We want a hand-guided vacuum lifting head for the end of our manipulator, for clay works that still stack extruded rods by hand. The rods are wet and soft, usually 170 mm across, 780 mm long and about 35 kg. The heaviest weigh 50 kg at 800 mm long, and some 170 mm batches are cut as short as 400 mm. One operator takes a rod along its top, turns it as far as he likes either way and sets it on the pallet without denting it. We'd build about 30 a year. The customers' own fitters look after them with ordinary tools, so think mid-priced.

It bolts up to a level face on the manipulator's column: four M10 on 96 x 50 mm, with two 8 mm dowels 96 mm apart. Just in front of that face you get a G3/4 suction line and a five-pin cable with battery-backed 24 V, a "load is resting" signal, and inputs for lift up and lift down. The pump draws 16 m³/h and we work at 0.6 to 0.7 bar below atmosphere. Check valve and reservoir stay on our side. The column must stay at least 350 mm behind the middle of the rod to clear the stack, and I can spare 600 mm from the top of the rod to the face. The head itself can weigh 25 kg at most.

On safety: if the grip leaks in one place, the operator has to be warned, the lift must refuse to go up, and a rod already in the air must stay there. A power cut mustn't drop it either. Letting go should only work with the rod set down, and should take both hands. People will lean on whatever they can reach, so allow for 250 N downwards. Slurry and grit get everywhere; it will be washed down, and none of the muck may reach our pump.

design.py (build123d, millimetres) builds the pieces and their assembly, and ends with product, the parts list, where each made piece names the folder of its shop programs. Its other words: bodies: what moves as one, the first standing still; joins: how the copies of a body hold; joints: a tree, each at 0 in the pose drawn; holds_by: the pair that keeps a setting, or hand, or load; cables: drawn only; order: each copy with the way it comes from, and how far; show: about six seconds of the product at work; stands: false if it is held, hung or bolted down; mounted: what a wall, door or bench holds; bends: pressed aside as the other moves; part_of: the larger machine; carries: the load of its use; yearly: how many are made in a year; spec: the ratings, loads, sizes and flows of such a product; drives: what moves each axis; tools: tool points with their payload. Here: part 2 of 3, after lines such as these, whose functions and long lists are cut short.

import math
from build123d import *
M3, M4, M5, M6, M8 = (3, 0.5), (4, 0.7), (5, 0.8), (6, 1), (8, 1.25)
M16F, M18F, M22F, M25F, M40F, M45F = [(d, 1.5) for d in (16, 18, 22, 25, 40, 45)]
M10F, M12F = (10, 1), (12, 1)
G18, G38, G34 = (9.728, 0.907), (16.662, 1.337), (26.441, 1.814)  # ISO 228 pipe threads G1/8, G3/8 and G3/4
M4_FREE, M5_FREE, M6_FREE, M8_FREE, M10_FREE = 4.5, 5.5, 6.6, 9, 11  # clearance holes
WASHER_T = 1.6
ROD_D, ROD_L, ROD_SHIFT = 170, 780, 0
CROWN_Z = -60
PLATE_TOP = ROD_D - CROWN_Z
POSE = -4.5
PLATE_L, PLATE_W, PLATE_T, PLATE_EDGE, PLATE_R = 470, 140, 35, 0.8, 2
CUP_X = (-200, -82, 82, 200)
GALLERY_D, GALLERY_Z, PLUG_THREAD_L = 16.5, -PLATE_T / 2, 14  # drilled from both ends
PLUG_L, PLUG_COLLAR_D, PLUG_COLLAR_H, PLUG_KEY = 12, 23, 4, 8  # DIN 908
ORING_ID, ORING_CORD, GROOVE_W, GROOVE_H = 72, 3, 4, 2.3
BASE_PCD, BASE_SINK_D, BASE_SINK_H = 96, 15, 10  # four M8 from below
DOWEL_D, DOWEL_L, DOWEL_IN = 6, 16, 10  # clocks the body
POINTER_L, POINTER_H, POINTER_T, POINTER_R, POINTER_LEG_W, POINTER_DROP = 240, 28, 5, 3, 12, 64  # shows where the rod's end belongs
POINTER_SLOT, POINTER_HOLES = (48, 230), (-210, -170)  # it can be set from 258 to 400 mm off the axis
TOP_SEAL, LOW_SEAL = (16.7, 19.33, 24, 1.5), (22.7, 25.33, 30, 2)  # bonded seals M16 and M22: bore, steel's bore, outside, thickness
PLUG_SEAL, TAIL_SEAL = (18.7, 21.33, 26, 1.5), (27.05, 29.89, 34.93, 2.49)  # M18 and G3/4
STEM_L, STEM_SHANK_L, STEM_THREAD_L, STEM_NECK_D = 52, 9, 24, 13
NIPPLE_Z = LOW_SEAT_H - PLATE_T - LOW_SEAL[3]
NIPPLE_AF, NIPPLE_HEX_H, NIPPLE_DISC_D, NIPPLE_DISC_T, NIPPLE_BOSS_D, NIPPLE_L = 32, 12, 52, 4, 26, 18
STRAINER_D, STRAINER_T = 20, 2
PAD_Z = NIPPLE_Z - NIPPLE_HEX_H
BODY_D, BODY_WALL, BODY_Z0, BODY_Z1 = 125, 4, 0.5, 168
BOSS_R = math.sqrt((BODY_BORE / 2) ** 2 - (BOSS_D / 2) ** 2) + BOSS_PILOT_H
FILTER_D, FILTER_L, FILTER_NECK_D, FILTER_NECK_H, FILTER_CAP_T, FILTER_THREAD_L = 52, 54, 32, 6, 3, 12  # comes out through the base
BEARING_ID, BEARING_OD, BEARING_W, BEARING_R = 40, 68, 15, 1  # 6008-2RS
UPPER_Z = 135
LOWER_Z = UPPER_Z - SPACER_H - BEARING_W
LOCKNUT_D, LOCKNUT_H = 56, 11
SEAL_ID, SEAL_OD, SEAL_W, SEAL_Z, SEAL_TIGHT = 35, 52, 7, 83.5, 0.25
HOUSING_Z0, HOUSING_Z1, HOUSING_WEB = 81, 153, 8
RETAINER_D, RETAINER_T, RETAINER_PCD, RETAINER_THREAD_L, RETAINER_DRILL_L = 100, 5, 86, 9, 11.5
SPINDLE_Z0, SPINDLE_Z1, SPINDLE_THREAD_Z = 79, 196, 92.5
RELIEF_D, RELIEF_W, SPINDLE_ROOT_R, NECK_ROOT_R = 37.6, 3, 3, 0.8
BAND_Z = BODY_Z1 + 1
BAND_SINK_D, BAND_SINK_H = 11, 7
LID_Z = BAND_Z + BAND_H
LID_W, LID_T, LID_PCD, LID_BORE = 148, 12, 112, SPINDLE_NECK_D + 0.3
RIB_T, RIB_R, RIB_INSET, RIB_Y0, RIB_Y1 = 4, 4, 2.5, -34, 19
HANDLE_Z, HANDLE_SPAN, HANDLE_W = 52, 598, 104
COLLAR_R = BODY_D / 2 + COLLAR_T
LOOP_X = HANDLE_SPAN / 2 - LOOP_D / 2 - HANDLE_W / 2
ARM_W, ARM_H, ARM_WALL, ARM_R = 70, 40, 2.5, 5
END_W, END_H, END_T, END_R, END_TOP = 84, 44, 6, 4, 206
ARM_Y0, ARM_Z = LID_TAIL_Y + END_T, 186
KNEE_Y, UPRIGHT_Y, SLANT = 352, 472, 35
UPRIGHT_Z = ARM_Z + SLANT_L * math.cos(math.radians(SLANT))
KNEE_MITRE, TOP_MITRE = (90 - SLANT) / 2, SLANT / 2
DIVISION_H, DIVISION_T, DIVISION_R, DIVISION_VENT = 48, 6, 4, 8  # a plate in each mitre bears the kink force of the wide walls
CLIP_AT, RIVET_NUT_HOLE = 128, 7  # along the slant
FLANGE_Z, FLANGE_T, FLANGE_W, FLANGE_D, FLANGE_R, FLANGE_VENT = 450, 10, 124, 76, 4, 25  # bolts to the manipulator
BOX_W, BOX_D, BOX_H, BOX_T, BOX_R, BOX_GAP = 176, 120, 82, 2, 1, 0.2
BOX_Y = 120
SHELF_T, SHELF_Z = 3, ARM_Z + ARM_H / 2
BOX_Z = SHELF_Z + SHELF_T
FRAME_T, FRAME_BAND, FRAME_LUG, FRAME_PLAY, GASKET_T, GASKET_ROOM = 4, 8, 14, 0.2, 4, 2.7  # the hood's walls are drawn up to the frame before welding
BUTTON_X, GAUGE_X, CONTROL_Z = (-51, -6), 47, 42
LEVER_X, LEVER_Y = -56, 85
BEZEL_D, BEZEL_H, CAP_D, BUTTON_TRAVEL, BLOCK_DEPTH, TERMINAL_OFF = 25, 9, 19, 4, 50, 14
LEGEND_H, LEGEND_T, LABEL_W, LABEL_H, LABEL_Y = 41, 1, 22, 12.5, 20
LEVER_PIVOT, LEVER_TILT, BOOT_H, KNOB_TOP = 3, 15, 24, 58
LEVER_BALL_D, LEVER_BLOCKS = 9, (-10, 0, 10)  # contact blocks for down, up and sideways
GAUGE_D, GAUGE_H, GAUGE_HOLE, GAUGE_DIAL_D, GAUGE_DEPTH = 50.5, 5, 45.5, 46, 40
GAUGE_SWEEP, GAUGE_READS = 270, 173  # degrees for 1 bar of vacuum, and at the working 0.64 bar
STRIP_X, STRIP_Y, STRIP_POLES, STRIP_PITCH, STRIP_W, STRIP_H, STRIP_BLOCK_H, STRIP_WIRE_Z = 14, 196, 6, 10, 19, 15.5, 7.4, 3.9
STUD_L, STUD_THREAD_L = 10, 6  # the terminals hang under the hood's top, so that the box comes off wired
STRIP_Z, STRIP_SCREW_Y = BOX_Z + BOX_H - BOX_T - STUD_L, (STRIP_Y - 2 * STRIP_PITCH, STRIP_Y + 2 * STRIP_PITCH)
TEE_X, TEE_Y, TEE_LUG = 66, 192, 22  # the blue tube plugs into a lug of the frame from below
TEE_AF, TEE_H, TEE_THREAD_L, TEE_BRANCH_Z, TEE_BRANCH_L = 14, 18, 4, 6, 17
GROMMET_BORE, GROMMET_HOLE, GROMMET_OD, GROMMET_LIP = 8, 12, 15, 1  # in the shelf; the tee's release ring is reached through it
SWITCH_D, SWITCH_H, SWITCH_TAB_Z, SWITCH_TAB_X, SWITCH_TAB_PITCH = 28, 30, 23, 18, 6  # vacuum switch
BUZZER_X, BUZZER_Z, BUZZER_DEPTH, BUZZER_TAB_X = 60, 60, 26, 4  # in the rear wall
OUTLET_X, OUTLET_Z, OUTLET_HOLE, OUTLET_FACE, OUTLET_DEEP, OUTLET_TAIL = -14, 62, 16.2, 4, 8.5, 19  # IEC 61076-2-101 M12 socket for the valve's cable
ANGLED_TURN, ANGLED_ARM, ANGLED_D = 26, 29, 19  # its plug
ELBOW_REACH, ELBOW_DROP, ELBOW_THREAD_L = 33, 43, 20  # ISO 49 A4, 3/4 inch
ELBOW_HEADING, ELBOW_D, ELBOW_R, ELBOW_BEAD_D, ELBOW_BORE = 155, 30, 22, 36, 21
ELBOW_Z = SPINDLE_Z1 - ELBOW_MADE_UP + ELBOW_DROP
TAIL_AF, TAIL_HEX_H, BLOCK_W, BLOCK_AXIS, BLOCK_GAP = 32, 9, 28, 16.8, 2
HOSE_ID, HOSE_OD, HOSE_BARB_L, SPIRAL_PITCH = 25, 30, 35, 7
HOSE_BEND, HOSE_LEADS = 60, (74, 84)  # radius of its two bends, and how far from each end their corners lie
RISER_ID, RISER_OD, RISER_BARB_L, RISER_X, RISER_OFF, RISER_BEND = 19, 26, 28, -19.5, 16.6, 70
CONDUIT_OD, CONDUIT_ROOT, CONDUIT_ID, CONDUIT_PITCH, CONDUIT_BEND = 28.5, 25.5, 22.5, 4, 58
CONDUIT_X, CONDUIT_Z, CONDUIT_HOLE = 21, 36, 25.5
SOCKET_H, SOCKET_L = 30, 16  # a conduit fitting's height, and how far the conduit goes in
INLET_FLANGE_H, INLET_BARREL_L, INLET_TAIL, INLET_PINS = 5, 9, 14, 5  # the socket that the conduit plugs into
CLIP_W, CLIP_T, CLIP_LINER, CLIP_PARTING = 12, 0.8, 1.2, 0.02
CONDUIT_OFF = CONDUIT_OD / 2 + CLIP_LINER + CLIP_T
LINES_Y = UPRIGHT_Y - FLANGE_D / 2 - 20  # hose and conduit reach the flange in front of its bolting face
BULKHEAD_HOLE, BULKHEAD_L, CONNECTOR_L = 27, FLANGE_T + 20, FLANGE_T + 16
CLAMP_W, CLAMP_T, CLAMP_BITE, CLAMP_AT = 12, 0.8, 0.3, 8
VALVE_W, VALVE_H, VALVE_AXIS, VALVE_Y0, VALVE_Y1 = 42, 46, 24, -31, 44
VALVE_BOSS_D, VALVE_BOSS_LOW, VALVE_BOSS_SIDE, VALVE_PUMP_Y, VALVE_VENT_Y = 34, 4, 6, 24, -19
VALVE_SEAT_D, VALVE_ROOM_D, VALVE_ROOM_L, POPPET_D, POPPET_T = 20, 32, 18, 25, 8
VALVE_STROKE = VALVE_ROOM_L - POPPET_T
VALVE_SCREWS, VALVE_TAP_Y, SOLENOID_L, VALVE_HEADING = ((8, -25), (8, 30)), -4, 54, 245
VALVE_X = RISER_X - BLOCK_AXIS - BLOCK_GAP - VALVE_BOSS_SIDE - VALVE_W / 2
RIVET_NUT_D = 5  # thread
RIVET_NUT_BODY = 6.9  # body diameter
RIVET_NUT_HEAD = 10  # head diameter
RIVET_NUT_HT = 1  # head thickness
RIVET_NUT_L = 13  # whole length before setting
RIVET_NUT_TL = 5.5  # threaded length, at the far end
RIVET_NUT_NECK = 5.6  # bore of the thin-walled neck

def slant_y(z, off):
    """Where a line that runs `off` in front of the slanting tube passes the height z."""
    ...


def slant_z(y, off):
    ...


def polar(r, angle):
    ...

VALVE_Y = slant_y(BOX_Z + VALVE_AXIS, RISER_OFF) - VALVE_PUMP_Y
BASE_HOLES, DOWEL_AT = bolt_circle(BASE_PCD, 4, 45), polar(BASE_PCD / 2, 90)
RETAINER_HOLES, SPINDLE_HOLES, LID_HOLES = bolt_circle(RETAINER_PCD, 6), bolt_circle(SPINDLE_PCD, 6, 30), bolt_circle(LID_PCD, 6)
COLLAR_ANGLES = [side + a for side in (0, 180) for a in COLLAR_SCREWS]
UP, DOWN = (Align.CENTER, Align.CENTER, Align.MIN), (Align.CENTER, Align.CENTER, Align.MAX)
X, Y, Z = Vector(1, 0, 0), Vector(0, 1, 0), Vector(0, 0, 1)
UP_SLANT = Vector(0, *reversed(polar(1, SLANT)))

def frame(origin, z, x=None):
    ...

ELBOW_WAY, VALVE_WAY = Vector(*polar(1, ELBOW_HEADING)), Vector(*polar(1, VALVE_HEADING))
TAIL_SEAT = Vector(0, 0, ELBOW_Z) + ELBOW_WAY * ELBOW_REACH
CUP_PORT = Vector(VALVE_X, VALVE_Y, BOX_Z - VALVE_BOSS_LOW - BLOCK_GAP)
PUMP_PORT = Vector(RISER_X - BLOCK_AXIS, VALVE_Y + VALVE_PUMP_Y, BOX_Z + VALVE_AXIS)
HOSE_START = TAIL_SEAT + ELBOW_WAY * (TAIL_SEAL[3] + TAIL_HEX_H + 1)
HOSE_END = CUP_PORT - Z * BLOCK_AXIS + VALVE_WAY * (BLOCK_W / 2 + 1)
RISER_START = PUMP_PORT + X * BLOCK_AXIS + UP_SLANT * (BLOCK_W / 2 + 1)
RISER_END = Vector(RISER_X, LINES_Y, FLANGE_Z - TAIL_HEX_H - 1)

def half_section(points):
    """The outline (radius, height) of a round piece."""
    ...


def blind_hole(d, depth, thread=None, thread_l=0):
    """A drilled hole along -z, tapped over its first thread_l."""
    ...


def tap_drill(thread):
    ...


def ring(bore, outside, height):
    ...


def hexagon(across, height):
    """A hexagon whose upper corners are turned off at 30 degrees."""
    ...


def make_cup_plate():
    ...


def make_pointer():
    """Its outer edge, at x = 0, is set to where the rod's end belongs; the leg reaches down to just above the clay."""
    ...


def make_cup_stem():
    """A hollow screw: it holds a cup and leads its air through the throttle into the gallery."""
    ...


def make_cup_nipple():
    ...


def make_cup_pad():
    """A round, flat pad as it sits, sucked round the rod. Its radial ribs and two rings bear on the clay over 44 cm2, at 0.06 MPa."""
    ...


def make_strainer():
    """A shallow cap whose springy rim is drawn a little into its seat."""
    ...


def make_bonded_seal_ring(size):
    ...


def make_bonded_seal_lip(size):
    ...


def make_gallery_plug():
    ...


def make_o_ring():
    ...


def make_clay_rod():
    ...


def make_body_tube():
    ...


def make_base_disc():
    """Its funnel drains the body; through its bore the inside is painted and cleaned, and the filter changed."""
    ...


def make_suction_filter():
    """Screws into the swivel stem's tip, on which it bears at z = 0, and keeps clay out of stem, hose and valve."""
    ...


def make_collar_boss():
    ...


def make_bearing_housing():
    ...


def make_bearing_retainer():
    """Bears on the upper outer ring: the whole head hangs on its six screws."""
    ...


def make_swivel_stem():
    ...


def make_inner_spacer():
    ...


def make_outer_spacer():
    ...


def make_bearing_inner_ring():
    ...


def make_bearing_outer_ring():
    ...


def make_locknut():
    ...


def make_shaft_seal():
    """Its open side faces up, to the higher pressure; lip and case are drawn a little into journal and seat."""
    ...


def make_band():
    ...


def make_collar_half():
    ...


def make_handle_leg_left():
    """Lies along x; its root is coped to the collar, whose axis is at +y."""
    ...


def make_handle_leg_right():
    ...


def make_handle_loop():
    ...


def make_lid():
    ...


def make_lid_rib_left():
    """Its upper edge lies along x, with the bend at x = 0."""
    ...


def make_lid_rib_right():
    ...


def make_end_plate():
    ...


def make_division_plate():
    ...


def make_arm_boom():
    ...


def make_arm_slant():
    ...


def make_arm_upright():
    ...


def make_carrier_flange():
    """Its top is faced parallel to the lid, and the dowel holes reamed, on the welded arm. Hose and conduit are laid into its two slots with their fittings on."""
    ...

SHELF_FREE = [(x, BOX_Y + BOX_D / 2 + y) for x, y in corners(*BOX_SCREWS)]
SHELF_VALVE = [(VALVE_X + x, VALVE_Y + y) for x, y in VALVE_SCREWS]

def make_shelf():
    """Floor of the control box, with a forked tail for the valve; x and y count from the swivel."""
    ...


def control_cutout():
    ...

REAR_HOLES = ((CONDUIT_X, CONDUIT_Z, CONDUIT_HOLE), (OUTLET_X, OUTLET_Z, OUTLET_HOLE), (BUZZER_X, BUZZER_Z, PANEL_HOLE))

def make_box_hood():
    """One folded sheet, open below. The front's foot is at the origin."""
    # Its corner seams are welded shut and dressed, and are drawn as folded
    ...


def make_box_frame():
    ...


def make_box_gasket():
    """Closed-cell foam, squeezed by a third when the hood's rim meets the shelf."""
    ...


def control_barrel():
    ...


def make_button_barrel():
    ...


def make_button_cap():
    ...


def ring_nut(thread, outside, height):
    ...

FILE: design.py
def make_control_nut():
    return ring_nut(M22F, 28, 5)


def make_contact_blocks(places):
    """A collar that clips on the barrel, and a normally open block at each of the places."""
    with BuildPart() as blocks:
        with BuildSketch(Plane.XY.offset(-14)):
            RectangleRounded(30, 40, 2)
        extrude(amount=-10)
        Cylinder(M22F[0] / 2, 18, align=DOWN, mode=Mode.SUBTRACT)
        with Locations(*[(x, 0, -BLOCK_DEPTH) for x in places]):
            Box(9.6, 38, BLOCK_DEPTH - 24, align=UP)
            with Locations((0, -TERMINAL_OFF), (0, TERMINAL_OFF)):  # terminal screws
                add(ring(5.6, 6.6, 3), mode=Mode.SUBTRACT)
                Box(6, 0.8, 2, mode=Mode.SUBTRACT)
    return blocks.part


def make_legend_holder():
    with BuildPart() as holder:
        with BuildSketch():
            with Locations((0, -BEZEL_D / 2 - 1)):
                RectangleRounded(BEZEL_D + 1, LEGEND_H, 1, align=(Align.CENTER, Align.MIN))
            add(control_cutout(), mode=Mode.SUBTRACT)
        extrude(amount=LEGEND_T)
        with Locations((0, LABEL_Y, LEGEND_T)):
            Box(LABEL_W + 3, LABEL_H + 2, LEGEND_T, align=UP)
            Box(LABEL_W, LABEL_H, LEGEND_T, align=UP, mode=Mode.SUBTRACT)
    return holder.part


def make_legend_label():
    with BuildPart() as label:
        Box(LABEL_W, LABEL_H, LEGEND_T, align=UP)
    return label.part


def make_lever_base():
    with BuildPart() as base:
        Cylinder(BEZEL_D / 2, 2 * LEVER_PIVOT, align=UP)
        add(control_barrel())
        with Locations((0, 0, LEVER_PIVOT)):
            Sphere(LEVER_BALL_D / 2 + 0.05, mode=Mode.SUBTRACT)
            for tilt in (-LEVER_TILT, LEVER_TILT):  # a cross gate: the stick goes one way at a time
                Box(6.2, 6, 24, rotation=(tilt, 0, 0), mode=Mode.SUBTRACT)
                Box(6, 6.2, 24, rotation=(0, tilt, 0), mode=Mode.SUBTRACT)
            Box(6.2, 6.2, 24, mode=Mode.SUBTRACT)
    return base.part


def make_lever_stick():
    with BuildPart() as stick:
        with BuildSketch(Plane.XZ) as outline:
            Polygon((0, LEVER_PIVOT - 10), (3, LEVER_PIVOT - 10), (3, BOOT_H), (5.5, BOOT_H), (8, KNOB_TOP), (0, KNOB_TOP), align=None)
            fillet(outline.vertices().sort_by(Axis.X)[-1], 6)
        revolve(axis=Axis.Z)
        with Locations((0, 0, LEVER_PIVOT)):
            Sphere(LEVER_BALL_D / 2)
    return stick.part


def make_lever_boot():
    foot = 2 * LEVER_PIVOT
    folds = [(BEZEL_D / 2 - 1, foot), (15, foot + 3), (14.5, foot + 5), (8.5, foot + 8), (11.2, foot + 11.5), (10.5, foot + 13.5), (5.5, BOOT_H)]
    with BuildPart() as boot:
        with BuildSketch(Plane.XZ) as outline:
            Polygon(*folds, (3, BOOT_H), (3, BOOT_H - 1.5), *[(r - 2, z) for r, z in reversed(folds[:-1])], align=None)
            fillet([v for v in outline.vertices() if foot + 1 < v.Y < BOOT_H - 2], 1.2)
        revolve(axis=Axis.Z)
    return boot.part


def make_gauge_case():
    with BuildPart() as case:
        Cylinder(GAUGE_D / 2, GAUGE_H, align=UP)
        fillet(case.edges().sort_by(Axis.Z)[-1], 1.5)
        Cylinder(M45F[0] / 2, GAUGE_DEPTH - 14, align=DOWN)
        Cylinder(5, GAUGE_DEPTH, align=DOWN)  # push-in port for 4 mm tube
        with Locations((0, 0, -GAUGE_DEPTH)):
            Cylinder(2, 12, align=UP, mode=Mode.SUBTRACT)
        with Locations((0, 0, GAUGE_H / 2)):
            Cylinder(GAUGE_DIAL_D / 2, GAUGE_H, align=UP, mode=Mode.SUBTRACT)
            Cylinder(0.8, 4, align=DOWN, mode=Mode.SUBTRACT)
            with PolarLocations(GAUGE_DIAL_D / 2 - 3, 11, 90 - GAUGE_SWEEP / 2, GAUGE_SWEEP, endpoint=True):
                Box(3, 0.4, 0.4, mode=Mode.SUBTRACT)  # a tick for each 0.1 bar
    return case.part


def make_gauge_needle():
    with BuildPart() as needle:
        with BuildSketch(Plane.XY.offset(0.5)):
            Polygon((-0.6, -8), (0.6, -8), (0.25, 14), (-0.25, 14), align=None)
            Circle(1.1)
        extrude(amount=0.4)
        with Locations((0, 0, -3.9)):
            Cylinder(0.75, 4.4, align=UP)
    return needle.part


def make_gauge_nut():
    return ring_nut(M45F, 53, 6)


def make_terminal_housing():
    with BuildPart() as housing:
        Box((STRIP_POLES - 0.5) * STRIP_PITCH, 6, 2.5, align=UP)
        with GridLocations(STRIP_PITCH, 1, STRIP_POLES, 1):
            Box(STRIP_PITCH - 1, STRIP_W, STRIP_BLOCK_H, align=UP)
            with Locations((0, -5), (0, 5)):
                Cylinder(3.4, STRIP_H, align=UP)
            with Locations((0, -5, STRIP_WIRE_Z), (0, 5, STRIP_WIRE_Z)):
                Cylinder(2.4, STRIP_H, align=UP, mode=Mode.SUBTRACT)
            with Locations((0, 0, STRIP_WIRE_Z)):
                Cylinder(2.7, STRIP_W, rotation=(90, 0, 0), mode=Mode.SUBTRACT)
        with GridLocations(STRIP_PITCH, 1, STRIP_POLES - 1, 1):
            Hole(1.6)
    return housing.part


def make_terminal_clamp():
    """One brass tube with its two screws."""
    with BuildPart() as clamp:
        Cylinder(2.7, STRIP_W - 3, rotation=(90, 0, 0))
        with Locations((0, -5), (0, 5)):
            Cylinder(1.5, 8, align=UP)
            with Locations((0, 0, 10)):
                Cylinder(2.3, 2.2, align=DOWN)
                Box(5, 0.8, 1.8, mode=Mode.SUBTRACT)
        Cylinder(1.75, STRIP_W, rotation=(90, 0, 0), mode=Mode.SUBTRACT)
    return clamp.part


def make_weld_stud():
    """Its tapped end is at z = 0, its welded flange below."""
    with BuildPart() as stud:
        Cylinder(2.5, STUD_L, align=DOWN)
        with Locations((0, 0, -STUD_L)):
            Cylinder(3.25, 0.8, align=UP)
        add(blind_hole(tap_drill(M3), STUD_THREAD_L + 1.5, M3, STUD_THREAD_L), mode=Mode.SUBTRACT)
    return stud.part


def make_bulkhead_tee():
    """Push-in ports for 4 mm tube below and toward -x, and G1/8 above for the vacuum switch."""
    with BuildPart() as tee:
        add(hexagon(TEE_AF, TEE_H))
        Cylinder(M10F[0] / 2, TEE_THREAD_L, align=DOWN)
        Cylinder(3.5, TEE_THREAD_L + 1, align=DOWN)
        with Locations(frame((0, 0, TEE_BRANCH_Z), -X)):
            Cylinder(4.5, TEE_BRANCH_L, align=UP)
            Cylinder(2, TEE_BRANCH_L, align=UP, mode=Mode.SUBTRACT)
        with Locations((0, 0, TEE_H)):
            CounterBoreHole(2.1, G18[0] / 2, 7.5)
    return tee.part


def make_grommet():
    with BuildPart() as grommet:
        add(ring(GROMMET_BORE, GROMMET_HOLE, SHELF_T))
        with Locations((0, 0, -GROMMET_LIP), (0, 0, SHELF_T)):
            add(ring(GROMMET_BORE, GROMMET_OD, GROMMET_LIP))
    return grommet.part


def make_vacuum_switch():
    """A diaphragm works its changeover contact, whose three tabs point toward -x."""
    with BuildPart() as switch:
        Cylinder(G18[0] / 2, 6, align=DOWN)
        add(hexagon(17, 6))
        with Locations((0, 0, 5)):
            Cylinder(SWITCH_D / 2, SWITCH_H - 5, align=UP)
        chamfer(switch.edges().sort_by(Axis.Z)[-1], 1)
        with Locations(*[(0, k * SWITCH_TAB_PITCH, SWITCH_TAB_Z) for k in (-1, 0, 1)]):
            Box(SWITCH_TAB_X, 0.8, 4.8, align=(Align.MAX, Align.CENTER, Align.CENTER))
        Cylinder(1.5, 6, align=DOWN, mode=Mode.SUBTRACT)
    return switch.part


def make_buzzer():
    with BuildPart() as buzzer:
        Cylinder(14.5, 6, align=UP)
        fillet(buzzer.edges().sort_by(Axis.Z)[-1], 1.5)
        Cylinder(M22F[0] / 2, 14, align=DOWN)
        Cylinder(9.5, BUZZER_DEPTH - 6, align=DOWN)
        with Locations((-BUZZER_TAB_X, 0), (BUZZER_TAB_X, 0)):
            Box(0.8, 4.8, BUZZER_DEPTH, align=DOWN)
        with Locations((0, 0, 6)):
            with PolarLocations(6, 6):  # sound holes
                Hole(1.5, 4)
    return buzzer.part


def make_valve_socket():
    """Its insert, with the keyway, stands in the thread; the solder ends lie behind."""
    with BuildPart() as socket:
        Cylinder(10, OUTLET_FACE, align=UP)
        Cylinder(M16F[0] / 2, OUTLET_TAIL - 4, align=DOWN)
        with Locations((0, 0, OUTLET_FACE - OUTLET_DEEP)):
            add(ring(8.4, M12F[0], OUTLET_DEEP), mode=Mode.SUBTRACT)
            with Locations((0, 4.2)):
                Box(0.9, 1, OUTLET_DEEP, align=UP, mode=Mode.SUBTRACT)
        with GridLocations(3.9, 3.9, 2, 2):
            Cylinder(0.7, OUTLET_TAIL, align=DOWN)
    return socket.part


def make_valve_lead_plug():
    """Angled; the cable leaves toward -x. Its threaded ring turns on it, and is drawn in one with it"""
    with BuildPart() as plug:
        add(ring(8.7, M12F[0], OUTLET_DEEP + 0.5))
        with Locations((0, 0, OUTLET_DEEP + 0.5)):
            add(ring_nut(M5, 21, 6))
            Cylinder(ANGLED_D / 2 - 1, ANGLED_TURN - OUTLET_DEEP - 0.5, align=UP)
        with Locations(frame((ANGLED_D / 2, 0, ANGLED_TURN), -X)):
            Cylinder(ANGLED_D / 2, ANGLED_ARM + ANGLED_D / 2, align=UP)
        with Locations(frame((-ANGLED_ARM, 0, ANGLED_TURN), -X)):
            Cylinder(2.75, 12, align=DOWN, mode=Mode.SUBTRACT)
    return plug.part


def make_panel_nut(thread, across, height):
    with BuildPart() as nut:
        add(hexagon(across, height))
        Hole(thread[0] / 2)
    return nut.part


# The suction line


def make_elbow():
    """ISO 49 A4 elbow, R3/4 down into the stem and Rp3/4 along +x; the two axes meet at the origin."""
    foot = ELBOW_THREAD_L - ELBOW_DROP
    with BuildPart() as elbow:
        with BuildLine(Plane.XZ) as way:
            FilletPolyline((0, foot), (0, 0), (ELBOW_REACH - 8, 0), radius=ELBOW_R)
        with BuildSketch(Plane.XY.offset(foot)):
            Circle(ELBOW_D / 2)
            Circle(ELBOW_BORE / 2, mode=Mode.SUBTRACT)
        sweep(path=way.wire())
        with BuildSketch() as socket:
            Polygon((ELBOW_R - 2, ELBOW_D / 2 - 2), (ELBOW_REACH, ELBOW_D / 2 - 2), (ELBOW_REACH, ELBOW_BEAD_D / 2), (ELBOW_REACH - 7, ELBOW_BEAD_D / 2), (ELBOW_REACH - 9, ELBOW_D / 2 + 2), (ELBOW_R - 2, ELBOW_D / 2 - 0.5), align=None)
            fillet(socket.vertices().group_by(Axis.Y)[-1], 2)
        revolve(axis=Axis.X)
        with Locations((0, 0, -ELBOW_DROP)):
            add(ring(ELBOW_BORE, G34[0], ELBOW_THREAD_L))
        with BuildSketch(Plane.YZ.offset(ELBOW_REACH)):
            Circle(G34[0] / 2)
        extrude(amount=-15, mode=Mode.SUBTRACT)
    return elbow.part


def barbs(hose, length):
    """The barbed part of a tail for a hose of that bore, from its shoulder at z = 0."""
    neck, count = 0.2 * length, round(length / 7)
    pitch = (length - neck) / count
    teeth = [point for k in range(count) for point in ((hose / 2 - 0.1, neck + k * pitch), (hose / 2 + 0.7, neck + k * pitch))]
    with BuildPart() as tail:
        revolve(half_section([(0, 0), (hose / 2 - 0.1, 0), *teeth, (hose / 2 - 0.1, length), (0, length)]), Axis.Z)
    return tail.part


def waterway(hose):
    return {HOSE_ID: 19, RISER_ID: 16}[hose]


def make_hose_tail(hose, length, thread_l):
    with BuildPart() as tail:
        add(hexagon(TAIL_AF, TAIL_HEX_H))
        Cylinder(G34[0] / 2, thread_l, align=DOWN)
        chamfer(tail.edges().sort_by(Axis.Z)[0], 1)
        with Locations((0, 0, TAIL_HEX_H)):
            add(barbs(hose, length))
        Hole(waterway(hose) / 2)
    return tail.part


def make_elbow_tail(hose, length):
    """R3/4 down, barbs along +x."""
    with BuildPart() as tail:
        Box(BLOCK_W, BLOCK_W, BLOCK_AXIS + BLOCK_W / 2, align=UP)
        fillet(tail.faces().sort_by(Axis.X)[0].edges().sort_by(Axis.Z)[-1], 0.45 * BLOCK_W)
        Cylinder(G34[0] / 2, 15, align=DOWN)
        with Locations(Location((BLOCK_W / 2, 0, BLOCK_AXIS), (0, 90, 0))):
            add(barbs(hose, length))
        with Locations((0, 0, BLOCK_AXIS)):
            Cylinder(waterway(hose) / 2, 2 * BLOCK_W, align=DOWN, mode=Mode.SUBTRACT)
        with Locations(Location((-waterway(hose) / 4, 0, BLOCK_AXIS), (0, 90, 0))):
            Cylinder(waterway(hose) / 2 - 0.1, BLOCK_W + length, align=UP, mode=Mode.SUBTRACT)
    return tail.part


def hose_along(way, bore, outside):
    with BuildPart() as hose:
        with BuildSketch(Plane(way @ 0, z_dir=way % 0)):
            Circle(outside / 2)
            Circle(bore / 2, mode=Mode.SUBTRACT)
        sweep(path=way)
    return hose.part


def make_suction_hose():
    with BuildLine() as line:
        FilletPolyline(HOSE_START, HOSE_START + ELBOW_WAY * HOSE_LEADS[0], HOSE_END + VALVE_WAY * HOSE_LEADS[1], HOSE_END, radius=HOSE_BEND)
    way = line.wire()
    count = int(way.length / SPIRAL_PITCH)
    with BuildPart() as hose:
        add(hose_along(way, HOSE_ID, HOSE_OD))
        with Locations(*[frame(way @ (k / count), way % (k / count)) for k in range(3, count - 2)]):  # the ridge over its wire spiral, as rings
            add(ring(HOSE_OD - 1, HOSE_OD + 0.6, 0.3 * SPIRAL_PITCH))
    return hose.part


def make_riser_hose():
    with BuildLine() as way:
        FilletPolyline(RISER_START, (RISER_X, LINES_Y, slant_z(LINES_Y, RISER_OFF)), RISER_END, radius=RISER_BEND)
    return hose_along(way.wire(), RISER_ID, RISER_OD)


def make_hose_clamp(hose):
    """A worm-drive clamp, drawn tight; its screw lies along x, at +y."""
    r = hose / 2 - CLAMP_BITE
    with BuildPart() as clamp:
        Cylinder(r + CLAMP_T, CLAMP_W)
        with Locations((0, r + 1)):
            Box(15, 6, CLAMP_W + 2)
        with Locations(Location((0, r + 5), (0, 90, 0))):
            Cylinder(4.5, 16)
            Cylinder(2.5, 11, align=UP)
            with Locations((0, 0, 10)):
                add(hexagon(7, 5))
            with Locations((0, 0, 15)):
                Box(8, 1.2, 3, mode=Mode.SUBTRACT)
        Hole(r)
    return clamp.part


def make_p_clip(line, reach, off, foot):
    """One strip, bent round a line whose axis lies along y, `off` above the arm and `reach` to the -x side of the screw; its legs lie on each other from the height `foot`."""
    r = line / 2 + CLIP_LINER
    with BuildPart() as clip:
        with BuildSketch(Plane.XZ):
            with Locations((-reach, off)):
                Circle(r + CLIP_T)
            with Locations((-reach, foot)):
                Rectangle(reach + CLIP_W / 2, 2 * CLIP_T, align=Align.MIN)
            with Locations((-reach, off)):
                Circle(r, mode=Mode.SUBTRACT)
            with Locations((-reach, foot + CLIP_T)):
                Rectangle(reach + CLIP_W / 2, CLIP_PARTING, align=(Align.MIN, Align.CENTER), mode=Mode.SUBTRACT)
        extrude(amount=CLIP_W / 2, both=True)
        fillet(clip.edges().filter_by(Axis.Z).group_by(Axis.X)[-1], 0.4 * CLIP_W)
        Hole(M5_FREE / 2)
    return clip.part


def make_clip_liner(line):
    return ring(line, line + 2 * CLIP_LINER, CLIP_W + 3)


def conduit_way():
    z, top = BOX_Z + CONDUIT_Z, FLANGE_Z - SOCKET_H + SOCKET_L
    with BuildLine() as way:
        FilletPolyline((CONDUIT_X, BOX_Y + BOX_D + INLET_FLANGE_H + SOCKET_H - SOCKET_L, z), (CONDUIT_X, slant_y(z, CONDUIT_OFF), z), (CONDUIT_X, LINES_Y, slant_z(LINES_Y, CONDUIT_OFF)), (CONDUIT_X, LINES_Y, top), radius=CONDUIT_BEND)
    return way.wire()


def make_conduit():
    way = conduit_way()
    count = int(way.length / CONDUIT_PITCH)
    with BuildPart() as conduit:
        add(hose_along(way, CONDUIT_ID, CONDUIT_ROOT))
        with Locations(*[frame(way @ ((k + 0.5) / count), way % ((k + 0.5) / count), X) * Pos(0, 0, -0.3 * CONDUIT_PITCH) for k in range(count)]):
            add(ring(CONDUIT_ROOT - 1, CONDUIT_OD, 0.6 * CONDUIT_PITCH))
    return conduit.part


def conduit_end():
    """The body of a fitting: its claws hold the conduit in the upper end."""
    with BuildPart() as body:
        add(hexagon(33, 7))
        Cylinder(16.4, SOCKET_H, align=UP)
        chamfer(body.edges().sort_by(Axis.Z)[-1], 1)
        with Locations((0, 0, SOCKET_H)):
            CounterBoreHole(9, CONDUIT_OD / 2, SOCKET_L)
    return body.part


def make_conduit_fitting():
    """A keyed plug; its coupling nut screws onto the supply socket, and is drawn in one with it"""
    with BuildPart() as fitting:
        add(conduit_end())
        Cylinder(M25F[0] / 2, INLET_BARREL_L + 1, align=UP, mode=Mode.SUBTRACT)
        with Locations((0, 0, INLET_BARREL_L + 1)):
            Cylinder(10, 3, align=UP)
    return fitting.part


def keyed_pins(length):
    """Five pins and a key, along +z, in a barrel's bore."""
    with BuildPart() as pins:
        Cylinder(9.5, 2, align=UP)
        with PolarLocations(4.5, INLET_PINS):
            Cylinder(1, length, align=UP)
        with Locations((0, 8.5)):
            Box(2.5, 2, length, align=UP)
    return pins.part


def make_supply_socket():
    with BuildPart() as socket:
        add(hexagon(33, INLET_FLANGE_H))
        Cylinder(M25F[0] / 2, INLET_FLANGE_H + INLET_BARREL_L, align=UP)
        Cylinder(M25F[0] / 2, INLET_TAIL - 4, align=DOWN)
        Cylinder(9, INLET_FLANGE_H + INLET_BARREL_L, align=UP, mode=Mode.SUBTRACT)
        add(keyed_pins(INLET_FLANGE_H + INLET_BARREL_L - 2))
        with PolarLocations(4.5, INLET_PINS):  # solder ends
            Cylinder(1, INLET_TAIL, align=DOWN)
    return socket.part


def make_conduit_connector():
    """The conduit's upper end, for the carrier's plug."""
    with BuildPart() as connector:
        add(conduit_end())
        with Locations((0, 0, -CONNECTOR_L)):
            add(ring(18, M25F[0], CONNECTOR_L))
        with Locations(Location((0, 0, -FLANGE_T), (180, 0, 0))):
            add(keyed_pins(CONNECTOR_L - FLANGE_T - 2))
    return connector.part


# The bought valve: it stands on z = 0, with its poppet along y and the cup port below


def valve_axis(y):
    return Location((0, y, VALVE_AXIS), (-90, 0, 0))


def make_valve_body():
    side = VALVE_W / 2
    with BuildPart() as body:
        with Locations((0, (VALVE_Y0 + VALVE_Y1) / 2)):
            Box(VALVE_W, VALVE_Y1 - VALVE_Y0, VALVE_H, align=UP)
        chamfer(body.edges().filter_by(Axis.Y), 1.5)
        ports = (Location((0, 0, -VALVE_BOSS_LOW), (180, 0, 0)), Location((side + VALVE_BOSS_SIDE, VALVE_PUMP_Y, VALVE_AXIS), (0, 90, 0)))
        with Locations(*ports):
            Cylinder(VALVE_BOSS_D / 2, VALVE_BOSS_SIDE + 1, align=DOWN)
            Cylinder(G34[0] / 2, 14, align=DOWN, mode=Mode.SUBTRACT)
            Cylinder(8.5, VALVE_AXIS, align=DOWN, mode=Mode.SUBTRACT)
        with Locations((0, VALVE_VENT_Y, VALVE_H)):
            Cylinder(G38[0] / 2, 9, align=DOWN, mode=Mode.SUBTRACT)
            Cylinder(tap_drill(G38) / 2, VALVE_H - VALVE_AXIS, align=DOWN, mode=Mode.SUBTRACT)
        with Locations(Location((side, VALVE_TAP_Y, VALVE_AXIS), (0, 90, 0))):  # for the gauge
            Cylinder(M5[0] / 2, 7, align=DOWN, mode=Mode.SUBTRACT)
        with Locations(valve_axis(VALVE_Y0 + 3)):
            Cylinder(VALVE_SEAT_D / 2, VALVE_Y1 - VALVE_Y0 - 11, align=UP, mode=Mode.SUBTRACT)
            Cylinder(2.55, VALVE_Y1 - VALVE_Y0, align=UP, mode=Mode.SUBTRACT)
        with Locations(valve_axis(0)):
            Cylinder(VALVE_ROOM_D / 2, VALVE_ROOM_L, mode=Mode.SUBTRACT)
        with Locations(*VALVE_SCREWS):
            Cylinder(M5[0] / 2, 10, align=UP, mode=Mode.SUBTRACT)
    return body.part


def make_valve_poppet():
    """Drawn at grip: it shuts the vent, and the cups are open to the pump."""
    with BuildPart() as poppet:
        Cylinder(POPPET_D / 2, POPPET_T, align=UP)
        Cylinder(2.5, VALVE_Y1 + VALVE_ROOM_L, align=UP)
        with Locations((0, 0, VALVE_Y1 + VALVE_ROOM_L / 2 + 5)):  # armature
            Cylinder(7, SOLENOID_L - VALVE_STROKE - 12, align=UP)
    return poppet.part


def make_valve_solenoid():
    with BuildPart() as solenoid:
        with BuildSketch(Plane.XZ.offset(-VALVE_Y1)):
            with Locations((0, VALVE_AXIS)):
                RectangleRounded(VALVE_W - 2, VALVE_W - 2, 5)
        extrude(amount=-SOLENOID_L)
        with Locations(valve_axis(VALVE_Y1)):
            Cylinder(7.05, SOLENOID_L - 5, align=UP, mode=Mode.SUBTRACT)
    return solenoid.part


def make_valve_plug():
    """EN 175301-803 form A; the cable leaves along -y."""
    with BuildPart() as plug:
        with BuildSketch():
            RectangleRounded(27, 27, 3)
        extrude(amount=22)
        fillet(plug.edges().group_by(Axis.Z)[-1], 2)
        with Locations(Location((0, 0, 12), (90, 0, 0))):
            Cylinder(7.5, 27, align=UP)
            Cylinder(2.75, 27, align=UP, mode=Mode.SUBTRACT)
    return plug.part


def make_vent_filter():
    with BuildPart() as vent:
        add(hexagon(22, 7))
        Cylinder(G38[0] / 2, 8, align=DOWN)
        with Locations((0, 0, 6)):
            Cylinder(6.5, 14, align=DOWN, mode=Mode.SUBTRACT)
        with GridLocations(3, 3, 3, 3):
            Hole(1.2)  # the sintered disc
    return vent.part


def make_push_in_fitting():
    with BuildPart() as fitting:
        add(hexagon(10, 4))
        Cylinder(4.5, 16, align=UP)
        Cylinder(M5[0] / 2, 4, align=DOWN)
        with Locations((0, 0, 16)):
            CounterBoreHole(1.25, 2, 14)
    return fitting.part


# Fasteners


def make_cap_screw(d, length):
    head, key = {5: (8.5, 4), 6: (10, 5), 8: (13, 6)}[d]
    with BuildPart() as screw:
        Cylinder(head / 2, d, align=UP)
        Cylinder(d / 2, length, align=DOWN)
        chamfer([screw.edges().sort_by(Axis.Z)[k] for k in (0, -1)], 0.6)
        with BuildSketch(Plane.XY.offset(d)):
            RegularPolygon(key / 2, 6, major_radius=False)
        extrude(amount=-0.55 * d, mode=Mode.SUBTRACT)
    return screw.part


def make_button_screw(d, length):
    head, high, key = {3: (5.7, 1.65, 2), 4: (7.6, 2.2, 2.5), 5: (9.5, 2.75, 3)}[d]
    with BuildPart() as screw:
        revolve(half_section([(0, -length), (0.4 * d, -length), (d / 2, 0.1 * d - length), (d / 2, 0), (head / 2, 0), (head / 2, 0.15 * high), (0.42 * head, 0.55 * high), (0.25 * head, high), (0, high)]), Axis.Z)
        with BuildSketch(Plane.XY.offset(high)):
            RegularPolygon(key / 2, 6, major_radius=False)
        extrude(amount=-0.6 * high, mode=Mode.SUBTRACT)
    return screw.part


def make_rivet_nut_nut():
    with BuildPart() as nut:
        Cylinder(RIVET_NUT_HEAD / 2, RIVET_NUT_HT, align=(Align.CENTER, Align.CENTER, Align.MIN))
        Cylinder(RIVET_NUT_BODY / 2, RIVET_NUT_L - RIVET_NUT_HT, align=(Align.CENTER, Align.CENTER, Align.MAX))
        chamfer(nut.faces().sort_by(Axis.Z)[0].edges(), 0.4)
        with Locations((0, 0, (RIVET_NUT_HT - RIVET_NUT_L) / 2 - 0.3)):
            with PolarLocations(RIVET_NUT_BODY / 2, 24):  # straight knurl
                Box(0.3, 0.06 * RIVET_NUT_BODY, RIVET_NUT_L - RIVET_NUT_HT - 0.6, mode=Mode.SUBTRACT)
        Cylinder(RIVET_NUT_D / 2, 3 * RIVET_NUT_L, mode=Mode.SUBTRACT)
        with Locations((0, 0, RIVET_NUT_HT - RIVET_NUT_L + RIVET_NUT_TL)):  # the neck that folds
            Cylinder(RIVET_NUT_NECK / 2, RIVET_NUT_L, align=(Align.CENTER, Align.CENTER, Align.MIN), mode=Mode.SUBTRACT)
    return nut.part


def make_washer():
    return ring(6.4, 12, WASHER_T)


def make_dowel():
    with BuildPart() as dowel:
        Cylinder(DOWEL_D / 2, DOWEL_L, align=UP)
        chamfer(dowel.edges().filter_by(GeomType.CIRCLE), 0.6)
    return dowel.part


# Where things stand: ARM is the fixed frame, HEAD the one that swivels

ARM = Pos(0, 0, PLATE_TOP)
HEAD = ARM * Rot(0, 0, POSE)
FLIP = Rot(180, 0, 0)
SIDES = [HEAD * Rot(0, 0, a) * Pos(0, 0, HANDLE_Z) for a in (0, 180)]
CUPS = [HEAD * Pos(x, 0, 0) for x in CUP_X]
POINTER = HEAD * frame((ROD_SHIFT - ROD_L / 2, -PLATE_W / 2, GALLERY_Z), -Y, X)
POINTER_SCREWS = [HEAD * frame((x, -PLATE_W / 2 - POINTER_T, GALLERY_Z), -Y) for x in POINTER_HOLES]
ENDS = [HEAD * frame((s * PLATE_L / 2, 0, GALLERY_Z), X * s) for s in (1, -1)]
RADIALS = [HEAD * frame((0, 0, HANDLE_Z), polar(1, a)) for a in COLLAR_ANGLES]
BOX = ARM * Pos(0, BOX_Y, BOX_Z)
BUTTONS = [BOX * frame((x, 0, CONTROL_Z), -Y, X) for x in BUTTON_X]
GAUGE = BOX * frame((GAUGE_X, 0, CONTROL_Z), -Y, X)
LEVER = BOX * Pos(LEVER_X, LEVER_Y, BOX_H)
INLET, OUTLET, BUZZER = [BOX * frame((x, BOX_D, z), Y, X) for x, z, _ in REAR_HOLES]
TEE_Z = BOX_Z + GASKET_ROOM + FRAME_T
TEE = ARM * Pos(TEE_X, TEE_Y, TEE_Z)
INSIDE = Pos(0, 0, -BOX_T) * FLIP  # a nut behind the box's wall
STRIP = ARM * Pos(STRIP_X, STRIP_Y, STRIP_Z) * Rot(0, 0, 90) * FLIP
STUDS = [ARM * Pos(STRIP_X, y, STRIP_Z) * FLIP for y in STRIP_SCREW_Y]
POLE_OFFSETS = [(k - (STRIP_POLES - 1) / 2) * STRIP_PITCH for k in range(STRIP_POLES)]
VALVE = ARM * Pos(VALVE_X, VALVE_Y, BOX_Z)
VALVE_PLUG = VALVE * Pos(0, VALVE_Y1 + SOLENOID_L / 2, VALVE_AXIS + VALVE_W / 2 - 1)
GAUGE_TAP = VALVE * frame((VALVE_W / 2, VALVE_TAP_Y, VALVE_AXIS), X)
SLANTED = ARM * Pos(0, KNEE_Y, ARM_Z) * Rot(-SLANT, 0, 0)
MITRES = [ARM * Pos(0, y, z) * Rot(-tilt, 0, 0) for y, z, tilt in ((KNEE_Y, ARM_Z, SLANT + KNEE_MITRE), (UPRIGHT_Y, UPRIGHT_Z, TOP_MITRE))]
CLIPS = SLANTED * frame((0, -ARM_H / 2, CLIP_AT), -Y, X)
TAIL = ARM * frame(TAIL_SEAT, ELBOW_WAY, Z.cross(ELBOW_WAY))
BULKHEAD, CONNECTOR = [ARM * Pos(x, LINES_Y, FLANGE_Z) * FLIP for x in (RISER_X, CONDUIT_X)]
ON_FLANGE = Pos(0, 0, -FLANGE_T) * FLIP

if __name__ == "__main__":
    stem, nipple, pad, strainer = make_cup_stem(), make_cup_nipple(), make_cup_pad(), make_strainer()
    top_ring, low_ring, plug_ring, tail_ring = [make_bonded_seal_ring(s) for s in (TOP_SEAL, LOW_SEAL, PLUG_SEAL, TAIL_SEAL)]
    top_lip, low_lip, plug_lip, tail_lip = [make_bonded_seal_lip(s) for s in (TOP_SEAL, LOW_SEAL, PLUG_SEAL, TAIL_SEAL)]
    plug, boss, inner_ring, outer_ring = make_gallery_plug(), make_collar_boss(), make_bearing_inner_ring(), make_bearing_outer_ring()
    collar, left_leg, right_leg, loop, division = make_collar_half(), make_handle_leg_left(), make_handle_leg_right(), make_handle_loop(), make_division_plate()
    m8x35, m6x12, m6x16, m6x20, m6x25, washer = make_cap_screw(8, 35), make_cap_screw(6, 12), make_cap_screw(6, 16), make_cap_screw(6, 20), make_cap_screw(6, 25), make_washer()
    m5x10, m4x10, m3x12, stud = make_button_screw(5, 10), make_button_screw(4, 10), make_button_screw(3, 12), make_weld_stud()
    barrel, cap, control_nut, blocks = make_button_barrel(), make_button_cap(), make_control_nut(), make_contact_blocks([0])
    holder, label, terminal, m25_nut = make_legend_holder(), make_legend_label(), make_terminal_clamp(), make_panel_nut(M25F, 30, 3.5)
    hose_clamp, riser_clamp = make_hose_clamp(HOSE_OD), make_hose_clamp(RISER_OD)
    assembly = Compound(children=[
        HEAD * make_cup_plate(),  # Cup plate-1
        POINTER * make_pointer(),  # Pointer-1
        *[at * washer for at in POINTER_SCREWS],  # Pointer washer
        *[at * Pos(0, 0, WASHER_T) * m6x16 for at in POINTER_SCREWS],  # Pointer screw
        *[at * Pos(0, 0, TOP_SEAL[3]) * Rot(0, 0, turn) * stem for at, turn in zip(CUPS, (15, 0, 0, 30))],  # Cup stem
        *[at * top_ring for at in CUPS],  # Stem seal ring
        *[at * top_lip for at in CUPS],  # Stem seal lip
        *[at * Pos(0, 0, NIPPLE_Z) * nipple for at in CUPS],  # Cup nipple
        *[at * Pos(0, 0, NIPPLE_Z) * low_ring for at in CUPS],  # Nipple seal ring
        *[at * Pos(0, 0, NIPPLE_Z) * low_lip for at in CUPS],  # Nipple seal lip
        *[at * Pos(0, 0, PAD_Z) * pad for at in CUPS],  # Cup pad
        *[at * Pos(0, 0, NIPPLE_Z - NIPPLE_L) * strainer for at in CUPS],  # Strainer
        *[at * Pos(0, 0, PLUG_SEAL[3]) * plug for at in ENDS],  # Gallery plug
        *[at * plug_ring for at in ENDS],  # Plug seal ring
        *[at * plug_lip for at in ENDS],  # Plug seal lip
        HEAD * Pos(0, 0, -GROOVE_H / 2) * make_o_ring(),  # Body O-ring-1
        HEAD * Pos(*DOWEL_AT, -DOWEL_IN) * make_dowel(),  # Dowel-1
        *[HEAD * Pos(x, y, BASE_SINK_H - PLATE_T) * FLIP * m8x35 for x, y in BASE_HOLES],  # Base screw
        HEAD * Pos(0, 0, BODY_Z0) * make_body_tube(),  # Body tube-1

        HEAD * make_base_disc(),  # Base disc-1
        *[at * Pos(0, 0, BOSS_R) * boss for at in RADIALS],  # Collar boss
        HEAD * Pos(0, 0, HOUSING_Z1) * make_bearing_housing(),  # Bearing housing-1
        HEAD * Pos(0, 0, SEAL_Z) * make_shaft_seal(),  # Shaft seal-1
        *[HEAD * Pos(0, 0, z) * outer_ring for z in (UPPER_Z, LOWER_Z)],  # Bearing outer ring
        HEAD * Pos(0, 0, LOWER_Z + BEARING_W) * make_outer_spacer(),  # Outer spacer-1
        HEAD * Pos(0, 0, HOUSING_Z1) * make_bearing_retainer(),  # Bearing retainer-1
        *[HEAD * Pos(x, y, HOUSING_Z1 + RETAINER_T) * m6x12 for x, y in RETAINER_HOLES],  # Retainer screw
        *[at * collar for at in SIDES],  # Collar half
        *[at * Pos(0, -HANDLE_W / 2) * left_leg for at in SIDES],  # Handle leg left
        *[at * Pos(0, HANDLE_W / 2) * right_leg for at in SIDES],  # Handle leg right
        *[at * Pos(LOOP_X, 0) * loop for at in SIDES],  # Handle loop
        *[at * Pos(0, 0, COLLAR_R) * washer for at in RADIALS],  # Collar washer
        *[at * Pos(0, 0, COLLAR_R + WASHER_T) * m6x16 for at in RADIALS],  # Collar screw
        ARM * Pos(0, 0, BAND_Z) * make_swivel_stem(),  # Swivel stem-1
        *[ARM * Pos(0, 0, z) * inner_ring for z in (UPPER_Z, LOWER_Z)],  # Bearing inner ring
        ARM * Pos(0, 0, LOWER_Z + BEARING_W) * make_inner_spacer(),  # Inner spacer-1
        ARM * Pos(0, 0, LOWER_Z - LOCKNUT_H) * make_locknut(),  # Locknut-1
        ARM * Pos(0, 0, SPINDLE_Z0) * make_suction_filter(),  # Suction filter-1
        ARM * Pos(0, 0, BAND_Z) * make_band(),  # Band-1
        *[ARM * Pos(x, y, LID_Z - BAND_SINK_H) * m6x20 for x, y in SPINDLE_HOLES],  # Band screw
        ARM * Pos(0, 0, LID_Z) * make_lid(),  # Lid-1
        *[ARM * Pos(x, y, LID_Z + LID_T) * washer for x, y in LID_HOLES],  # Lid washer
        *[ARM * Pos(x, y, LID_Z + LID_T + WASHER_T) * m6x25 for x, y in LID_HOLES],  # Lid screw
        ARM * frame((RIB_INSET - LID_W / 2, RIB_Y1, LID_Z), X, Y) * make_lid_rib_left(),  # Lid rib left-1
        ARM * frame((LID_W / 2 - RIB_INSET, RIB_Y1, LID_Z), X, Y) * make_lid_rib_right(),  # Lid rib right-1
        ARM * frame((0, ARM_Y0, END_TOP - END_H / 2), -Y, X) * make_end_plate(),  # End plate-1
        ARM * Pos(0, ARM_Y0, ARM_Z) * Rot(-90, 0, 0) * make_arm_boom(),  # Arm boom-1
        SLANTED * make_arm_slant(),  # Arm slant-1
        ARM * Pos(0, UPRIGHT_Y, UPRIGHT_Z) * make_arm_upright(),  # Arm upright-1
        *[at * Pos(0, 0, -DIVISION_T / 2) * division for at in MITRES],  # Division plate
        ARM * Pos(0, UPRIGHT_Y, FLANGE_Z) * make_carrier_flange(),  # Carrier flange-1
        ARM * Pos(0, 0, SHELF_Z) * make_shelf(),  # Shelf-1
        BOX * make_box_hood(),  # Box hood-1
        BOX * Pos(0, BOX_D / 2, GASKET_ROOM) * make_box_frame(),  # Box frame-1
        BOX * Pos(0, BOX_D / 2, (GASKET_ROOM - GASKET_T) / 2) * make_box_gasket(),  # Box gasket-1
        *[ARM * Pos(x, y, SHELF_Z) * FLIP * m4x10 for x, y in SHELF_FREE],  # Box screw
        *[at * holder for at in BUTTONS],  # Legend holder
        *[at * Pos(0, LABEL_Y, LEGEND_T) * label for at in BUTTONS],  # Legend label
        *[at * Pos(0, 0, LEGEND_T) * barrel for at in BUTTONS],  # Button barrel
        *[at * Pos(0, 0, LEGEND_T) * cap for at in BUTTONS],  # Button cap
        *[at * INSIDE * control_nut for at in BUTTONS],  # Button nut
        *[at * Pos(0, 0, LEGEND_T) * blocks for at in BUTTONS],  # Button contacts
        LEVER * make_lever_base(),  # Lever base-1
        LEVER * make_lever_stick(),  # Lever stick-1
        LEVER * make_lever_boot(),  # Lever boot-1
        LEVER * INSIDE * control_nut,  # Lever nut-1
        LEVER * Rot(0, 0, 90) * make_contact_blocks(LEVER_BLOCKS),  # Lever contacts-1
        GAUGE * make_gauge_case(),  # Gauge case-1
        GAUGE * Pos(0, 0, GAUGE_H / 2) * Rot(0, 0, GAUGE_SWEEP / 2 - GAUGE_READS) * make_gauge_needle(),  # Gauge needle-1
        GAUGE * INSIDE * make_gauge_nut(),  # Gauge nut-1
        STRIP * make_terminal_housing(),  # Terminal strip-1
        *[STRIP * Pos(x, 0, STRIP_WIRE_Z) * terminal for x in POLE_OFFSETS],  # Terminal
        *[at * stud for at in STUDS],  # Strip stud
        *[at * Pos(0, 0, STRIP_BLOCK_H) * m3x12 for at in STUDS],  # Strip screw
        ARM * Pos(TEE_X, TEE_Y, SHELF_Z) * make_grommet(),  # Grommet-1
        TEE * make_bulkhead_tee(),  # Bulkhead tee-1
        TEE * Pos(0, 0, TEE_H) * make_vacuum_switch(),  # Vacuum switch-1
        BUZZER * make_buzzer(),  # Buzzer-1
        BUZZER * INSIDE * control_nut,  # Buzzer nut-1
        OUTLET * make_valve_socket(),  # Valve socket-1
        OUTLET * INSIDE * make_panel_nut(M16F, 19, 3),  # Valve socket nut-1
        OUTLET * Pos(0, 0, OUTLET_FACE - OUTLET_DEEP) * make_valve_lead_plug(),  # Valve lead plug-1
        INLET * make_supply_socket(),  # Supply socket-1
        INLET * Pos(0, 0, INLET_FLANGE_H) * make_conduit_fitting(),  # Conduit fitting-1
        CONNECTOR * make_conduit_connector(),  # Conduit connector-1
        *[at * m25_nut for at in (INLET * INSIDE, CONNECTOR * ON_FLANGE)],  # Conduit nut
        ARM * make_conduit(),  # Conduit-1
        ARM * Pos(0, 0, ELBOW_Z) * Rot(0, 0, ELBOW_HEADING) * make_elbow(),  # Elbow-1
        TAIL * tail_ring,  # Tail seal ring-1
        TAIL * tail_lip,  # Tail seal lip-1
        TAIL * Pos(0, 0, TAIL_SEAL[3]) * make_hose_tail(HOSE_ID, HOSE_BARB_L, 15),  # Hose tail-1
        ARM * make_suction_hose(),  # Suction hose-1
        ARM * frame(HOSE_START + ELBOW_WAY * CLAMP_AT, ELBOW_WAY, Z.cross(ELBOW_WAY)) * Rot(0, 0, -25) * hose_clamp,  # Hose clamp-1
        ARM * frame(HOSE_END + VALVE_WAY * CLAMP_AT, VALVE_WAY, VALVE_WAY.cross(Z)) * hose_clamp,  # Hose clamp-2
        VALVE * make_valve_body(),  # Valve body-1
        VALVE * valve_axis(-VALVE_ROOM_L / 2) * make_valve_poppet(),  # Valve poppet-1
        VALVE * make_valve_solenoid(),  # Valve solenoid-1
        VALVE_PLUG * make_valve_plug(),  # Valve plug-1
        VALVE * Pos(0, VALVE_VENT_Y, VALVE_H) * make_vent_filter(),  # Vent filter-1
        GAUGE_TAP * make_push_in_fitting(),  # Push-in fitting-1
        *[ARM * Pos(x, y, SHELF_Z) * FLIP * m5x10 for x, y in SHELF_VALVE],  # Valve screw
        ARM * frame(CUP_PORT, -Z, VALVE_WAY) * make_elbow_tail(HOSE_ID, HOSE_BARB_L),  # Cup port tail-1
        ARM * frame(PUMP_PORT, X, UP_SLANT) * make_elbow_tail(RISER_ID, RISER_BARB_L),  # Pump port tail-1
        ARM * make_riser_hose(),  # Riser hose-1
        ARM * frame(RISER_START + UP_SLANT * CLAMP_AT, UP_SLANT, -X) * Rot(0, 0, 30) * riser_clamp,  # Riser clamp-1
        ARM * frame(RISER_END - Z * CLAMP_AT, Z, -X) * riser_clamp,  # Riser clamp-2
        BULKHEAD * make_hose_tail(RISER_ID, RISER_BARB_L, BULKHEAD_L),  # Bulkhead tail-1
        BULKHEAD * ON_FLANGE * make_panel_nut(G34, 32, 5.5),  # Bulkhead nut-1
        CLIPS * make_rivet_nut_nut(),  # Clip nut-1
        CLIPS * Rot(0, 0, 180) * make_p_clip(CONDUIT_OD, CONDUIT_X, CONDUIT_OFF, RIVET_NUT_HT),  # Conduit clip-1
        CLIPS * frame((CONDUIT_X, -CLIP_W / 2 - 1.5, CONDUIT_OFF), Y) * make_clip_liner(CONDUIT_OD),  # Conduit clip liner-1
        CLIPS * make_p_clip(RISER_OD, -RISER_X, RISER_OFF, RIVET_NUT_HT + 2 * CLIP_T),  # Hose clip-1
        CLIPS * frame((RISER_X, -CLIP_W / 2 - 1.5, RISER_OFF), Y) * make_clip_liner(RISER_OD),  # Hose clip liner-1
        CLIPS * Pos(0, 0, RIVET_NUT_HT + 4 * CLIP_T) * make_cap_screw(5, 16),  # Clip screw-1
        HEAD * Pos(ROD_SHIFT, 0, CROWN_Z - ROD_D / 2) * make_clay_rod(),  # Clay rod-1
    ])


def spot(place, x=0, y=0, z=0):
    """A point of a frame, in the product's coordinates."""
    return [round(v, 3) for v in (place * Pos(x, y, z)).position]


def way(place, x=0, y=0, z=1):
    return [round(v, 5) for v in (place * Pos(x, y, z)).position - place.position]


def copies(name, count):
    return [f"{name}-{k + 1}" for k in range(count)]


def thread(size, male, start, end):
    start, end = [[0, 0, p] if isinstance(p, (int, float)) else list(p) for p in (start, end)]
    return {"male": male, "d": size[0], "pitch": size[1], "from": start, "to": end}


def made(name, material, finish, *threads):
    return name, {"folder": name.lower().replace(" ", "_"), "material": material, "finish": finish, **({"threads": list(threads)} if threads else {})}


def bought(name, sold_as, material, finish, grams, *threads, **more):
    return name, {"bought": sold_as, "material": material, "finish": finish, "grams": grams, **({"threads": list(threads)} if threads else {}), **more}


def standard(name, size):
    return name, {"bought": size, "finish": "zinc steel"}


def bonded_seal(name, size, sizes, grams):
    sold_as = f"bonded seal {size}, {sizes[0]} x {sizes[2]} x {sizes[3]}, nitrile, 400 bar"
    return bought(f"{name} ring", sold_as, "zinc steel", "zinc steel", grams), bought(f"{name} lip", sold_as, "rubber NBR", "black rubber", 0.2)


def put(names, start, travel=60, **more):
    return {"put": [names] if isinstance(names, str) else names, "from": list(start), "travel": travel, **more}


def put_by(names, *path):
    return {"put": [names] if isinstance(names, str) else names, "path": [list(move) for move in path]}


def group(name, first, *steps):
    return {"group": name, "steps": [{"put": [first] if isinstance(first, str) else first}, *steps]}


def line(d, finish, *stations):
    """A cable on the arm through (x, y, z) or ((x, y, z), direction)."""
    return {"d": d, "finish": finish, "through": [["arm", spot(ARM, *s[0]), list(s[1])] if len(s) == 2 else ["arm", spot(ARM, *s)] for s in stations]}


S235, S355, ALUMINIUM = "mild steel S235", "structural steel S355", "aluminium 6061-T6"
YELLOW, BLACK, RED = "#e8bf28 paint", "#0c0c0e paint", "#e22412 paint"
BEARING = "deep groove ball bearing 6008-2RS, 40 x 68 x 15"
BUTTON = "industrial push button 22 mm, slim bezel, momentary, flush, 1 NO, 24 V"
JOYSTICK = "joystick switch 22 mm, cross gate, spring return, 3 NO, 24 V"
VACUUM_GAUGE = "panel vacuum gauge 50 mm, 0 to -1 bar, push-in port 4 mm"
VACUUM_VALVE = "vacuum solenoid valve 3/2, G3/4, 20 m3/h, latching, two coils 24 V DC 24 W pulse, plug with suppressor diodes"
TERMINALS = "screw terminal row, six ways at 10 mm pitch, 450 V 32 A"
LEGEND = "legend holder with label for 22 mm controls"
CUP = "vacuum suction cup 95 mm, flat, ribbed, nitrile 45 Shore A vulcanised to an aluminium support, M16 x 1.5 female, 340 N at -0.6 bar"
SOUNDER = "panel buzzer 22 mm, 24 V DC 20 mA, 90 dB, tabs 4.8"
M12_SOCKET = "panel socket M12, A-coded, four poles, 4 A, M16 x 1.5 with nut"

PIECES = dict([
    made("Cup plate", ALUMINIUM, "aluminium"),
    made("Pointer", S355, "zinc steel"),
    made("Cup stem", "free-cutting steel 11SMnPb30", "brass", thread(M16F, True, -STEM_L, STEM_THREAD_L - STEM_L)),
    made("Body tube", S235, BLACK), made("Base disc", S235, BLACK), made("Collar boss", S235, BLACK), made("Bearing housing", S235, BLACK),
    made("Bearing retainer", S235, "zinc steel"), made("Inner spacer", S235, "blackened steel"), made("Outer spacer", S235, "blackened steel"),
    made("Swivel stem", "steel C45", "blackened steel", thread(M40F, True, SPINDLE_THREAD_Z - BAND_Z, LOWER_Z + BEARING_R - RELIEF_W - BAND_Z)), made("Band", ALUMINIUM, BLACK),
    made("Collar half", S355, YELLOW), made("Handle leg left", S355, YELLOW), made("Handle leg right", S355, YELLOW), made("Handle loop", S355, BLACK),
    made("Lid", S235, YELLOW), made("Lid rib left", S235, YELLOW), made("Lid rib right", S235, YELLOW), made("End plate", S235, YELLOW),
    made("Arm boom", S235, YELLOW), made("Arm slant", S235, YELLOW), made("Arm upright", S235, YELLOW), made("Division plate", S235, YELLOW),
    made("Carrier flange", S235, YELLOW), made("Shelf", S355, YELLOW),
    made("Box hood", "steel DC01", RED), made("Box frame", S235, RED), made("Box gasket", "foam", "black foam"),
    *bonded_seal("Stem seal", "M16", TOP_SEAL, 1.9), *bonded_seal("Nipple seal", "M22", LOW_SEAL, 3.2), *bonded_seal("Plug seal", "M18", PLUG_SEAL, 2.1), *bonded_seal("Tail seal", "G 3/4", TAIL_SEAL, 5),
    bought("Cup pad", CUP, "rubber NBR", "black rubber", 62), bought("Cup nipple", CUP, "aluminium", "aluminium", 44, thread(M16F, False, 0, STRAINER_T - NIPPLE_L)),
    bought("Strainer", "press-in mesh strainer 20 mm for suction cups, 0.5 mm mesh", "stainless steel 304", "stainless steel", 1, flexible=True),
    bought("Gallery plug", "screw plug DIN908 M18x1.5, steel, hexagon socket 8", "steel", "brass", 32, thread(M18F, True, 0, -PLUG_L)),
    bought("Suction filter", "screw-in suction filter G3/4, 52 x 54, washable stainless mesh 40 um, 25 m3/h", "pa6", "grey plastic", 45, thread(G34, True, 0, FILTER_THREAD_L)),
    ("Body O-ring", {"bought": f"ORING {ORING_ID}x{ORING_CORD}", "material": "rubber NBR"}),
    ("Dowel", {"bought": f"ISO2338 {DOWEL_D}x{DOWEL_L}"}),
    bought("Shaft seal", "rotary shaft seal 35 x 52 x 7, pressure type for 5 bar, nbr", "rubber NBR", "black rubber", 18),
    bought("Bearing inner ring", BEARING, "bearing steel 100Cr6", "steel", 70), bought("Bearing outer ring", BEARING, "bearing steel 100Cr6", "steel", 120),
    bought("Locknut", "self-locking slotted shaft nut GUK M40x1.5", "steel", "zinc steel", 80, thread(M40F, False, 0, LOCKNUT_H)),
    standard("Base screw", "ISO4762 M8x35"), standard("Retainer screw", "ISO4762 M6x12"), standard("Collar screw", "ISO4762 M6x16"), standard("Band screw", "ISO4762 M6x20"),
    standard("Lid screw", "ISO4762 M6x25"), standard("Collar washer", "ISO7089 M6"), standard("Lid washer", "ISO7089 M6"), standard("Box screw", "ISO7380 M4x10"),
    standard("Clip screw", "ISO4762 M5x16"), standard("Valve screw", "ISO7380 M5x10"), standard("Strip screw", "ISO7380 M3x12"),
    standard("Pointer screw", "ISO4762 M6x16"), standard("Pointer washer", "ISO7089 M6"),
    bought("Strip stud", "tapped weld stud ISO 13918 IT, 5 x 10, M3 inside, copper-plated steel", "steel", "copper", 1.3, thread(M3, False, 0, -STUD_THREAD_L)),
    bought("Clip nut", "blind rivet nut M5, flat head, sheet 0.5-3, steel", "zinc steel", "zinc steel", 1.96, thread(M5, False, RIVET_NUT_HT + RIVET_NUT_TL - RIVET_NUT_L, RIVET_NUT_HT - RIVET_NUT_L)),
    bought("Legend holder", LEGEND, "pa66", "black plastic", 2), bought("Legend label", LEGEND, "abs", "white plastic", 0.3),
    bought("Button barrel", BUTTON, "zinc", "chrome", 25, thread(M22F, True, -2, -14)), bought("Button cap", BUTTON, "pc", "black plastic", 2),
